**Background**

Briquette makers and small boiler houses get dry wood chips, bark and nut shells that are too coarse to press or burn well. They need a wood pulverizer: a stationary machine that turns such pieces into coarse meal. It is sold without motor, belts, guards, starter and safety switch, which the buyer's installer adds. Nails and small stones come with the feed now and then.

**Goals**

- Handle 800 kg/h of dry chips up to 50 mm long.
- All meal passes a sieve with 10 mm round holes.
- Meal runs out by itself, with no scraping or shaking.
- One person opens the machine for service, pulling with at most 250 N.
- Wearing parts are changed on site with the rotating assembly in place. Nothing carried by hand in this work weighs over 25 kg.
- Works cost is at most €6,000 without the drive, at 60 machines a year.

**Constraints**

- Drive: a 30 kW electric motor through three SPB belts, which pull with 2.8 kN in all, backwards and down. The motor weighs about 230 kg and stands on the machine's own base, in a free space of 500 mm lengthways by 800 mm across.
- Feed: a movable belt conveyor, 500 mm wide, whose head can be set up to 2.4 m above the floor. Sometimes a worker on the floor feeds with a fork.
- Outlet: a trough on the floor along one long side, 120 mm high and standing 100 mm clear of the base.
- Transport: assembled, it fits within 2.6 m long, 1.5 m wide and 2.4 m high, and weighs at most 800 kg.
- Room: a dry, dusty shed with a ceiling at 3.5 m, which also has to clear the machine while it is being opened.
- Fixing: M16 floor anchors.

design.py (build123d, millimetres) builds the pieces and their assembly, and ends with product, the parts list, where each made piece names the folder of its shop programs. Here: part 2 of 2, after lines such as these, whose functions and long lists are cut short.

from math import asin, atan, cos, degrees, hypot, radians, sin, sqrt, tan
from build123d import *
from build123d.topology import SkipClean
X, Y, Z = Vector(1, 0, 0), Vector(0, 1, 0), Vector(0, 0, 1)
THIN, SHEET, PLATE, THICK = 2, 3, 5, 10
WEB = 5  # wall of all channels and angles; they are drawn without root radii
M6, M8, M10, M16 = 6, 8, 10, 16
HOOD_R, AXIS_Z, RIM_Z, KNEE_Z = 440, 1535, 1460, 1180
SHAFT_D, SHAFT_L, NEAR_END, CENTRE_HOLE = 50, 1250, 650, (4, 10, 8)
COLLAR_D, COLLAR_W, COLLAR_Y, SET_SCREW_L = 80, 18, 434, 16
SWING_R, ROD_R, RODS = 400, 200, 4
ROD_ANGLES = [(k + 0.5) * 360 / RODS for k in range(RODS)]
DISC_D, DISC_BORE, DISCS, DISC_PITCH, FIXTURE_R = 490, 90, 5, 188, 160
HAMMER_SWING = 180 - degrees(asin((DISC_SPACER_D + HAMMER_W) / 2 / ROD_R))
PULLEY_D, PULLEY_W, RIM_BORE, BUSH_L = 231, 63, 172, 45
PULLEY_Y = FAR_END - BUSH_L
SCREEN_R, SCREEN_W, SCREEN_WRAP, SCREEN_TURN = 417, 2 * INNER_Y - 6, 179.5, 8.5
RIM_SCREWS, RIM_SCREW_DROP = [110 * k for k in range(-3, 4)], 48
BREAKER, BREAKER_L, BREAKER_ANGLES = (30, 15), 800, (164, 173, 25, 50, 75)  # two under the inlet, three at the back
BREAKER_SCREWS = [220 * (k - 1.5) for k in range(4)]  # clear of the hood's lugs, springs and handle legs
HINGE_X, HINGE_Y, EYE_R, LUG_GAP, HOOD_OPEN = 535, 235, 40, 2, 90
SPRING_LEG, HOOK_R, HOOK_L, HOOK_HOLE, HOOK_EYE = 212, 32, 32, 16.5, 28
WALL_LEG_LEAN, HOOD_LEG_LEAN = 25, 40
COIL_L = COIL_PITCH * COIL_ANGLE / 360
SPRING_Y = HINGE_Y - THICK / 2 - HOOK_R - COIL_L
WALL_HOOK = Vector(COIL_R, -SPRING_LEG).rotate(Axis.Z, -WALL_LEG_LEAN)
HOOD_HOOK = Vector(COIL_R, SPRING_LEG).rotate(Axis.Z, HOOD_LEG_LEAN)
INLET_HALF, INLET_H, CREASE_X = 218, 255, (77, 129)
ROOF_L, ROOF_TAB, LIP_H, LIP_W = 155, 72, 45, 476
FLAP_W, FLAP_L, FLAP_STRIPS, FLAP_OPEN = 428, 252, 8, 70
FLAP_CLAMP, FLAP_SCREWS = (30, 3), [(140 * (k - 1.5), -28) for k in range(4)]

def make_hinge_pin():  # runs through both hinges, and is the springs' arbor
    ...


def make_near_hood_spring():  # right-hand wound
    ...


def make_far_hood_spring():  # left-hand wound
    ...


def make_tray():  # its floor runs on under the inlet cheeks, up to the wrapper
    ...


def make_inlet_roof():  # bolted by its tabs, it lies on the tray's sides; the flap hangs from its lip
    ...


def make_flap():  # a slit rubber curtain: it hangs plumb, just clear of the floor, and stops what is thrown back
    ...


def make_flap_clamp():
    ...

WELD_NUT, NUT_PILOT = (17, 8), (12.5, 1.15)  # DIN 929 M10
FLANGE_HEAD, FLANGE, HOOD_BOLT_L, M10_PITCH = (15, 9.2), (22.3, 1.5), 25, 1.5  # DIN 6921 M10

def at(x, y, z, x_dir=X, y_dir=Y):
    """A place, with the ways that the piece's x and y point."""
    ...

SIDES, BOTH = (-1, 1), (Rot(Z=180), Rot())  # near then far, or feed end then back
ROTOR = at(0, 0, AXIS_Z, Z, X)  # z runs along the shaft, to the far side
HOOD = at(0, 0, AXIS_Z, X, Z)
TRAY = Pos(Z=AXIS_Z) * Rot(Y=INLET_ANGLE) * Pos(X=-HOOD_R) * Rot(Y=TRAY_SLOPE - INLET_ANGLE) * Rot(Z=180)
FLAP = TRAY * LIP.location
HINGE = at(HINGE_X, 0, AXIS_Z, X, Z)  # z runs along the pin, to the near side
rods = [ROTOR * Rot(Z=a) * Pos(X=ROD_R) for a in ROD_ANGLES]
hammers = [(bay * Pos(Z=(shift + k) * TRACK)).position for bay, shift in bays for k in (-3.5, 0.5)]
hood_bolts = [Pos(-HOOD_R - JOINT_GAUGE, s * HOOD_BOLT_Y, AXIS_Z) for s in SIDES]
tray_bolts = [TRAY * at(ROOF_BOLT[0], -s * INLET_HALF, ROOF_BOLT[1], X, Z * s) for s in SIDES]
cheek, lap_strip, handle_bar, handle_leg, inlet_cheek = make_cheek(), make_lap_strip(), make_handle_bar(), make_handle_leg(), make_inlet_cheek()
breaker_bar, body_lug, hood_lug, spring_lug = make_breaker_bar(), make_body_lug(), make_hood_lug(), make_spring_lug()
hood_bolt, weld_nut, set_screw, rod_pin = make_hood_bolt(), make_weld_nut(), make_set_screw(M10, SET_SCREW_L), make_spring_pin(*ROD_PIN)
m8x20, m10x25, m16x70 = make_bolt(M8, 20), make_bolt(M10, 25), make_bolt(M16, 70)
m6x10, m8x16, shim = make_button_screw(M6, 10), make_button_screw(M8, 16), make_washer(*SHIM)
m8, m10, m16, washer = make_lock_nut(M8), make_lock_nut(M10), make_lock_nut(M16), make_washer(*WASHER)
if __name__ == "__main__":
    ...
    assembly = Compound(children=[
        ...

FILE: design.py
        *[HOOD * Rot(Z=a) * at(HOOD_R, 0, y, Y, Z) * m8x16 for a in BREAKER_ANGLES for y in BREAKER_SCREWS],  # Breaker screw
        *[HINGE * Pos(Z=-s * HINGE_Y) * hood_lug for s in SIDES],  # Hood lug
        HINGE * make_hinge_pin(),  # Hinge pin-1
        HINGE * Pos(Z=SPRING_Y) * Rot(Z=-WALL_LEG_LEAN) * make_near_hood_spring(),  # Near hood spring-1
        HINGE * Pos(Z=-SPRING_Y) * Rot(Z=-WALL_LEG_LEAN) * make_far_hood_spring(),  # Far hood spring-1
        *[place * Pos(Z=WEB) * hood_bolt for place in hood_bolts],  # Hood bolt
        *[place * Rot(X=180) * Pos(Z=WEB) * weld_nut for place in hood_bolts],  # Weld nut

        TRAY * make_tray(),  # Tray-1
        *[TRAY * at(0, s * (INLET_HALF + SHEET / 2), 0, X, Z) * inlet_cheek for s in SIDES],  # Inlet cheek
        TRAY * make_inlet_roof(),  # Inlet roof-1
        *[place * Pos(Z=SHEET) * m8x20 for place in tray_bolts],  # Tray bolt
        *[place * Rot(X=180) * Pos(Z=SHEET) * m8 for place in tray_bolts],  # Tray nut
        FLAP * make_flap(),  # Flap-1
        FLAP * at(0, FLAP_SCREWS[0][1], SHEET + FLAP_CLAMP[1] / 2, Y, Z) * make_flap_clamp(),  # Flap clamp-1
        *[FLAP * Pos(x, y, SHEET + FLAP_CLAMP[1]) * m6x10 for x, y in FLAP_SCREWS],  # Flap screw
    ])

    def copies(name, first, last=None):
        """The names of copies 1 to first, or first to last."""
        return [f"{name}-{k}" for k in (range(first, last + 1) if last else range(1, first + 1))]

    def weld(copy, *others):
        return [[copy, other, "weld"] for other in others]

    def put(names, way=Z, travel=100):
        return {"put": [names] if isinstance(names, str) else names, "from": way, "travel": travel}

    def sides(name, travel=100, way=Y, each=1, skip=0):
        """Two steps: the first copies come from -way, the next from +way."""
        return [put(copies(name, skip + k * each + 1, skip + (k + 1) * each), way * s, travel) for k, s in enumerate(SIDES)]

    def sideways(name, each, lift):
        """Two steps: fasteners come in from each side, then along their axis."""
        return [{"put": copies(name, k * each + 1, (k + 1) * each), "path": [Z * lift, Y * s * 250]} for k, s in enumerate(SIDES)]

    def made(material, finish, names):
        return {name: {"folder": name.lower().replace(" ", "_"), "material": material, "finish": finish} for name in names.split(", ")}

    def m10_thread(male, start, end):
        return [{"male": male, "d": M10, "pitch": M10_PITCH, "from": start, "to": end}]

    PAINT, PATCH = "#70879a paint", "with locking patch DIN 267-28"
    BEARING = "plummer block SN 511 with spherical roller bearing 22211 K, adapter sleeve H 311 and, in the near one, two locating rings FRB 9.5/100"
    pieces = {
        **made("mild steel S235", PAINT,
               "Bottom rail, Near top rail, Far top rail, End rail, Back rail, Leg, Post, Corner plate, Side plate, End wall, Ledge, Screen guide, "
               "Screen rib, Screen bar, Foot angle, Rim angle, End angle, Corner angle, Feed joint angle, Back joint angle, Shelf, Gusset, Left strut, "
               "Right strut, Nameplate, Stop block, Body lug, Spring lug, Chute, Spout, Chute roof, Baffle, Cheek, Wrapper, Lap strip, "
               "Handle bar, Handle leg, Keeper, Hood lug, Inlet cheek, Inlet roof, Flap clamp, Motor beam, Motor bar, Lock plate"),
        **made("mild steel S235", "steel", "Rotor disc, Disc spacer, Balance weight, Short spacer, Middle spacer, Long spacer"),
        **made("mild steel S235", "zinc steel", "Hinge pin"),
        **made("structural steel S355", PAINT, "Tray"),
        **made("steel C45", "steel", "Shaft"),
        **made("alloy steel 42CrMo4", "steel", "Hammer rod"),
        **made("steel C45", "blackened steel", "Hammer, Anvil, Breaker bar"),
        **made("wear steel 450 HB", "steel", "Screen"),
        **made("spring steel", "blackened steel", "Near hood spring, Far hood spring"),
        **made("rubber NR", "black rubber", "Flap"),
        "Plummer block": {"bought": BEARING, "material": "cast iron", "finish": "#4b4d50 paint", "grams": 5400},
        "Bearing ring": {"bought": BEARING, "material": "steel", "finish": "steel"},
        "Pulley": {"bought": "balanced V-pulley SPB 224-3 with taper clamping bush 2517-50", "material": "cast iron", "finish": "cast iron"},
        "Rotor hub": {"bought": "weld-on hub WH 20 with taper clamping bush 2012-50", "material": "mild steel S235", "finish": "steel"},
        "Shaft collar": {"bought": "shaft collar DIN 705 A 50", "material": "steel", "finish": "steel",
                         "threads": m10_thread(False, X * SHAFT_D / 2, X * COLLAR_D / 2)},
        "Weld nut": {"bought": "weld nut DIN 929 M10", "material": "mild steel S235", "finish": PAINT,
                     "threads": m10_thread(False, Z * -NUT_PILOT[1], Z * WELD_NUT[1])},
        "Hood bolt": {"bought": "serrated flange bolt DIN 6921 M10x25, 8.8", "material": "steel", "finish": "zinc steel",
                      "threads": m10_thread(True, Vector(), Z * -HOOD_BOLT_L)},
        **{name: {"bought": "parallel key DIN 6885 A 14x9x40", "material": "steel", "finish": "steel"} for name in ("Rotor key", "Pulley key")},
        "Rod shim": {"bought": "supporting washer DIN 988 S 30x42x2.5", "material": "steel", "finish": "steel"},
        "Rod pin": {"bought": "spring pin ISO 8752 6x45", "material": "spring steel", "finish": "blackened steel"},
        **{name: {"bought": standard} for name, standard in {
            "Body bolt": "ISO4017 M10x25", "Body nut": "ISO7040 M10", "Tray bolt": "ISO4017 M8x20", "Tray nut": "ISO7040 M8",
            "Block bolt": "ISO4017 M16x70", "Block washer": "ISO7089 M16", "Block nut": "ISO7040 M16",
            "Rim screw": f"ISO7380 M8x16 {PATCH}", "Breaker screw": f"ISO7380 M8x16 {PATCH}", "Flap screw": f"ISO7380 M6x10 {PATCH}", "Set screw": f"ISO4026 M10x16 {PATCH}"}.items()},
    }

    # All welds are MIG; the body's edge angles are stitched, and the seams of casing, hood and chute run unbroken.
    # Angles and bars that meet are welded to each other too; only the main seams are listed
    joins = [
        *weld("Chute-1", "End wall-1", "End wall-2", "Side plate-2", "Spout-1", "Chute roof-1"),
        *weld("Baffle-1", "Side plate-1", "End wall-1", "End wall-2", "Chute roof-1"),
        *weld("Nameplate-1", "Left strut-1", "Right strut-1"),
        *weld("Lock plate-1", "Feed joint angle-1", "Rim angle-1"), *weld("Lock plate-2", "Feed joint angle-2"),
        *weld("End wall-1", "Feed joint angle-1"), *weld("End wall-2", "Back joint angle-1", *copies("Body lug", 4)),
        *weld("Back joint angle-1", *copies("Body lug", 4)), *weld("End angle-4", *copies("Body lug", 4)),
        *weld("End wall-1", *copies("Screen rib", 3)), *weld("End wall-2", "Screen bar-1", *copies("Screen rib", 3)),
        *weld("Wrapper-1", "Feed joint angle-2", "Back joint angle-2", "Tray-1", "Keeper-1", *copies("Handle leg", 4)),
        *[seam for k in range(1, DISCS) for seam in weld(f"Disc spacer-{k}", *copies("Rotor disc", k, k + 1))],
        *[[name, "Shaft-1", "clamp"] for name in ("Pulley-1", *copies("Rotor hub", 2), *copies("Bearing ring", 2))],
        *[[f"Rod pin-{k + 1}", f"Hammer rod-{k % RODS + 1}", "press"] for k in range(2 * RODS)],
    ]
    for k, side, end_disc in ((1, "Near", 1), (2, "Far", DISCS)):
        pair = (2 * k - 1, 2 * k)
        joins += [
            *weld(f"Bottom rail-{k}", "End rail-1", "Back rail-1", f"Post-{k}", *copies("Leg", *pair)),
            *weld(f"{side} top rail-1", "End rail-2", "Back rail-2", f"Post-{k}", *copies("Leg", *pair)),
            *weld(f"Corner plate-{4 * k - 3}", f"Bottom rail-{k}", "End rail-1"), *weld(f"Corner plate-{4 * k - 2}", f"Bottom rail-{k}", "Back rail-1"),
            *weld(f"Corner plate-{4 * k - 1}", f"{side} top rail-1", "End rail-2"), *weld(f"Corner plate-{4 * k}", f"{side} top rail-1", "Back rail-2"),
            *weld(f"Motor beam-{k}", "Near top rail-1", "Far top rail-1", *copies("Motor bar", 2)),
            *weld(f"Side plate-{k}", "End wall-1", "End wall-2", f"Ledge-{k}", f"Screen guide-{k}", f"Foot angle-{k}", f"Rim angle-{k}",
                  f"Gusset-{k}", *copies("Corner angle", *pair)),
            *weld(f"Foot angle-{k}", "End angle-1", "End angle-2", f"Left strut-{k}", f"Right strut-{k}"),
            *weld(f"Rim angle-{k}", "End angle-3", "End angle-4", f"Shelf-{k}"),
            *weld(f"End wall-{k}", f"End angle-{k + 2}"),
            *weld(f"Shelf-{k}", f"Gusset-{k}", f"Left strut-{k}", f"Right strut-{k}", *copies("Stop block", *pair)),
            *weld(f"Stop block-{k + 4}", *copies("Body lug", *pair)),
            *weld("Wrapper-1", f"Cheek-{k}", f"Hood lug-{k}", f"Inlet cheek-{k}"),
            *weld(f"Cheek-{k}", *copies("Lap strip", *pair)),
            *weld(f"Handle bar-{k}", *copies("Handle leg", *pair)),
            *weld(f"Hood lug-{k}", "Back joint angle-2"),
            *weld(f"Spring lug-{k}", "End wall-2", "End angle-4"),
            *weld(f"Inlet cheek-{k}", "Tray-1"),
            *weld("Feed joint angle-1", f"Weld nut-{k}"),
            *weld(f"Rotor disc-{end_disc}", f"Rotor hub-{k}", *copies("Balance weight", *pair)),
            ["Screen-1", f"Ledge-{k}", "rests"],  # the guides hold it down, and anvil and keeper trap its ends
        ]

    tray_up, tray_out = TRAY.z_axis.direction, TRAY.x_axis.direction
    stand_steps = [
        {"put": ["Bottom rail-1"]}, put(["End rail-1", "Back rail-1"], Z, 120), put("Bottom rail-2", Y), put(copies("Leg", 4) + copies("Post", 2)),
        put(["Near top rail-1", "Far top rail-1"]), put("End rail-2", -X), put("Back rail-2", X), *sides("Corner plate", each=4),
        put(copies("Motor beam", 2)), put(copies("Motor bar", 2)),
    ]
    body_steps = [
        {"put": ["Side plate-1"]}, *sides("End wall", 300, X), put("Side plate-2", Y), put("Baffle-1", Z, 700),
        put(copies("Ledge", 2) + copies("Screen rib", 3), Z, 500), put(["Screen bar-1", *copies("Screen guide", 2)], Z, 500),
        put("Chute-1", -Z), put("Chute roof-1", -Y - Z * 0.2, 600), put("Spout-1", -Y),
        *sides("Foot angle"), *sides("Corner angle", each=2), *sides("Rim angle"), *sides("End angle", way=X), *sides("End angle", way=X, skip=2),
        put("Feed joint angle-1", -X), {"put": copies("Weld nut", 2), "path": [Z * -5, X * -100]}, put("Back joint angle-1", X), put("Lock plate-1", -Y),
        *sides("Gusset"), *sides("Shelf"), *sides("Left strut"), *sides("Right strut"), put("Nameplate-1", -Y),
        put(copies("Body lug", 4) + copies("Spring lug", 2), X), put(copies("Stop block", 6)),
    ]

    # The drum is welded on a mandrel, with the rods in their holes; the hubs then centre in the end discs' bores
    drum_steps = [{"put": ["Rotor disc-1"]}]
    for k in range(1, DISCS):
        drum_steps += [put(f"Disc spacer-{k}", Y), put(f"Rotor disc-{k + 1}", Y)]
    drum_steps += sides("Rotor hub")
    rotor_steps = [{"put": ["Shaft-1"]}, put(copies("Rotor key", 2)), put("@drum", Y, 1100)]
    # Balancing: with its bushes tight, the drum is spun on its own shaft, and the two weights of each end disc are moved round
    # until under 2.5 kg mm is left in each plane (ISO 21940 G6.3), then welded. They are drawn opposed, as on a true rotor
    rotor_steps += sides("Balance weight", each=2)
    # Each rod's load of hammers and spacers is weighed, and matched to the opposite one's within 5 g
    for k, rod in enumerate(rods):  # spacers and hammers are fed on one by one as the rod is pushed through; here they come first
        n, out = DISCS - 1, rod.x_axis.direction
        spacers = [name for size in ("Short", "Middle", "Long") for name in copies(f"{size} spacer", n * k + 1, n * k + n)]
        rotor_steps += [put(spacers, out), put(copies("Hammer", 2 * n * k + 1, 2 * n * (k + 1)), out), put(f"Hammer rod-{k + 1}", Y, 850)]
    rotor_steps += sides("Rod shim", 30, each=RODS)
    rotor_steps += [put([f"Rod pin-{k + 1}", f"Rod pin-{k + 1 + RODS}"], rod.y_axis.direction, 50) for k, rod in enumerate(rods)]
    rotor_steps += [*sides("Shaft collar", 250), put(copies("Set screw", 2), Z, 25)]
    # Each bearing is tightened on its sleeve alone, and its split block closed round it; here they go on as one
    rotor_steps += [put([f"Plummer block-{k}", f"Bearing ring-{k}"], Y * s, 220) for k, s in enumerate(SIDES, 1)]
    hood_steps = [
        {"put": ["Wrapper-1"]}, put("Keeper-1", Y, 850), *sides("Cheek"),
        put("Feed joint angle-2", -X), put("Back joint angle-2", X), *sides("Lap strip", each=2), put("Lock plate-2", -Y), put(copies("Hood lug", 2), X),
        put(copies("Inlet cheek", 2), tray_out), put("Tray-1", tray_out), put(copies("Handle leg", 4), -X), put(copies("Handle bar", 2), -X),
        put("Inlet roof-1", tray_up), *sides("Tray bolt", 30), *sides("Tray nut", 20, -Y),
        put("Flap-1", Z, 300), put("Flap clamp-1", -X), put(copies("Flap screw", 4), -X, 20),
        put(copies("Breaker bar", 5), -Z, 500),
        *[put(copies("Breaker screw", 4 * k + 1, 4 * k + 4), (HOOD * Rot(Z=a)).x_axis.direction, 30) for k, a in enumerate(BREAKER_ANGLES)],
    ]
    hood_springs = ["Near hood spring-1", "Far hood spring-1"]
    order = [
        *stand_steps,
        {"group": "body", "steps": body_steps}, {"put": ["@body"], "path": [[0, 220, 190], [0, 0, 700]]},
        *sideways("Body bolt", 5, 30), *sideways("Body nut", 5, -20),
        put("Anvil-1"), put(copies("Rim screw", len(RIM_SCREWS)), -X),
        {**put("Screen-1", Z, 50), "turn": {"at": ROTOR.position, "axis": -Y, "angle": 180 - SCREEN_TURN}},
        {"group": "drum", "steps": drum_steps}, {"group": "rotor", "steps": rotor_steps}, put("@rotor", Z, 450),
        put(copies("Block washer", 4), Z, 30), put(copies("Block bolt", 4)), *sideways("Block nut", 2, -30),
        put("Pulley key-1", Z, 20), put("Pulley-1", Y),
        # The springs are hooked in slack, while a hoist holds the hood open by their wind-up; here it is shut
        {"group": "hood", "steps": hood_steps}, put("@hood", Z, 450),
        *[{"put": [name], "path": [Y * -s * (HOOK_L + 1), X * 250]} for name, s in zip(hood_springs, SIDES)],
        put(copies("Shaft collar", 3, 4), X), put("Hinge pin-1", Y, 800), *sides("Shaft collar", skip=4), put(copies("Set screw", 3, 6), X, 25),
        put(copies("Hood bolt", 2)),
    ]

    # At rest the hammers hang plumb on their rods; in running they stand out radially
    flung = {f"hammer {k + 1}": ROD_ANGLES[k * RODS // len(hammers)] - 180 for k in range(len(hammers))}
    unbolted = {"hood bolt 1": 18 * 360, "hood bolt 2": 18 * 360}
    product = {
        "name": "Wood pulverizer",
        "yearly": 60,
        "pieces": pieces,
        "bodies": {
            "frame": [],
            "rotor": [name for step in drum_steps + rotor_steps for name in step["put"] if not name.startswith(("@", "Hammer-", "Plummer"))] + ["Pulley key-1", "Pulley-1"],
            "hood": [name for step in hood_steps for name in step["put"] if name != "Flap-1"],
            "flap": ["Flap-1"],
            **{name: [f"Hood bolt-{k}"] for k, name in enumerate(unbolted, 1)},
            **{name: [f"Hammer-{k}"] for k, name in enumerate(flung, 1)},
        },
        "joins": joins,
        "joints": [
            {"name": "rotor", "type": "hinge", "on": "frame", "moves": "rotor", "at": ROTOR.position, "axis": -Y},  # the buyer's belts drive it
            # The springs balance the hood on its way; open, it lies past its balance point, and its weight keeps it on the stops
            {"name": "hood", "type": "hinge", "on": "frame", "moves": "hood", "at": [HINGE_X, 0, AXIS_Z], "axis": Y, "range": [0, HOOD_OPEN], "after": unbolted},
            {"name": "flap", "type": "hinge", "on": "hood", "moves": "flap", "at": FLAP.position - Z * LIP_H, "axis": -Y, "range": [0, FLAP_OPEN],
             "flexes": "Flap-1", "holds_by": "load"},
            *[{"name": name, "type": "screw", "on": "frame", "moves": name, "at": place.position, "axis": Z, "pitch": M10_PITCH,
               "range": [0, unbolted[name]], "comes_out": True} for name, place in zip(unbolted, hood_bolts)],
            *[{"name": name, "type": "hinge", "on": "rotor", "moves": name, "at": pivot, "axis": Y,
               "range": [flung[name] - HAMMER_SWING, flung[name] + HAMMER_SWING], "slack": True, "holds_by": "load"} for name, pivot in zip(flung, hammers)],
        ],
        "stops": [
            {"joint": "hood", "at": 0, "between": ["Feed joint angle-2", "Feed joint angle-1"]},
            {"joint": "hood", "at": HOOD_OPEN, "between": ["Hood lug-1", "Stop block-5"]},
        ],
        "springs": [{"copy": name, "from": ["frame", (HINGE * Pos(WALL_HOOK - Z * s * (HINGE_Y - COIL_L))).position],
                     "to": ["hood", (HINGE * Pos(HOOD_HOOK - Z * s * HINGE_Y)).position]} for name, s in zip(hood_springs, SIDES)],
        "order": order,
        "show": [
            {"move": {"rotor": 360, **flung}, "seconds": 0.8},
            {"move": {"rotor": 1080, "flap": 45}, "seconds": 1, "steady": True},
            {"move": {"rotor": 1440, "flap": 0, **dict.fromkeys(flung, 0)}, "seconds": 0.8},
            {"move": unbolted, "seconds": 0.4},
            {"move": {"hood": HOOD_OPEN}, "seconds": 1.4},
            {"move": {"rotor": 1620, **flung}, "seconds": 0.8},
            {"move": {"rotor": 2160}, "seconds": 1.4, "steady": True},
        ],
        "carries": [{"on": ["Tray-1"], "newtons": 200}],
        "spec": {  # 30 kW at 1800 rpm, and the pull of three belts
            "loads": [{"joint": "rotor", "newton_metres": 160},
                      {"on": "Pulley-1", "newtons": 2800, "way": [0.9, 0, -0.45], "at": [0, PULLEY_Y + PULLEY_W / 2, AXIS_Z]}],
            "size": [2280, 1270, 2170],
        },
    }
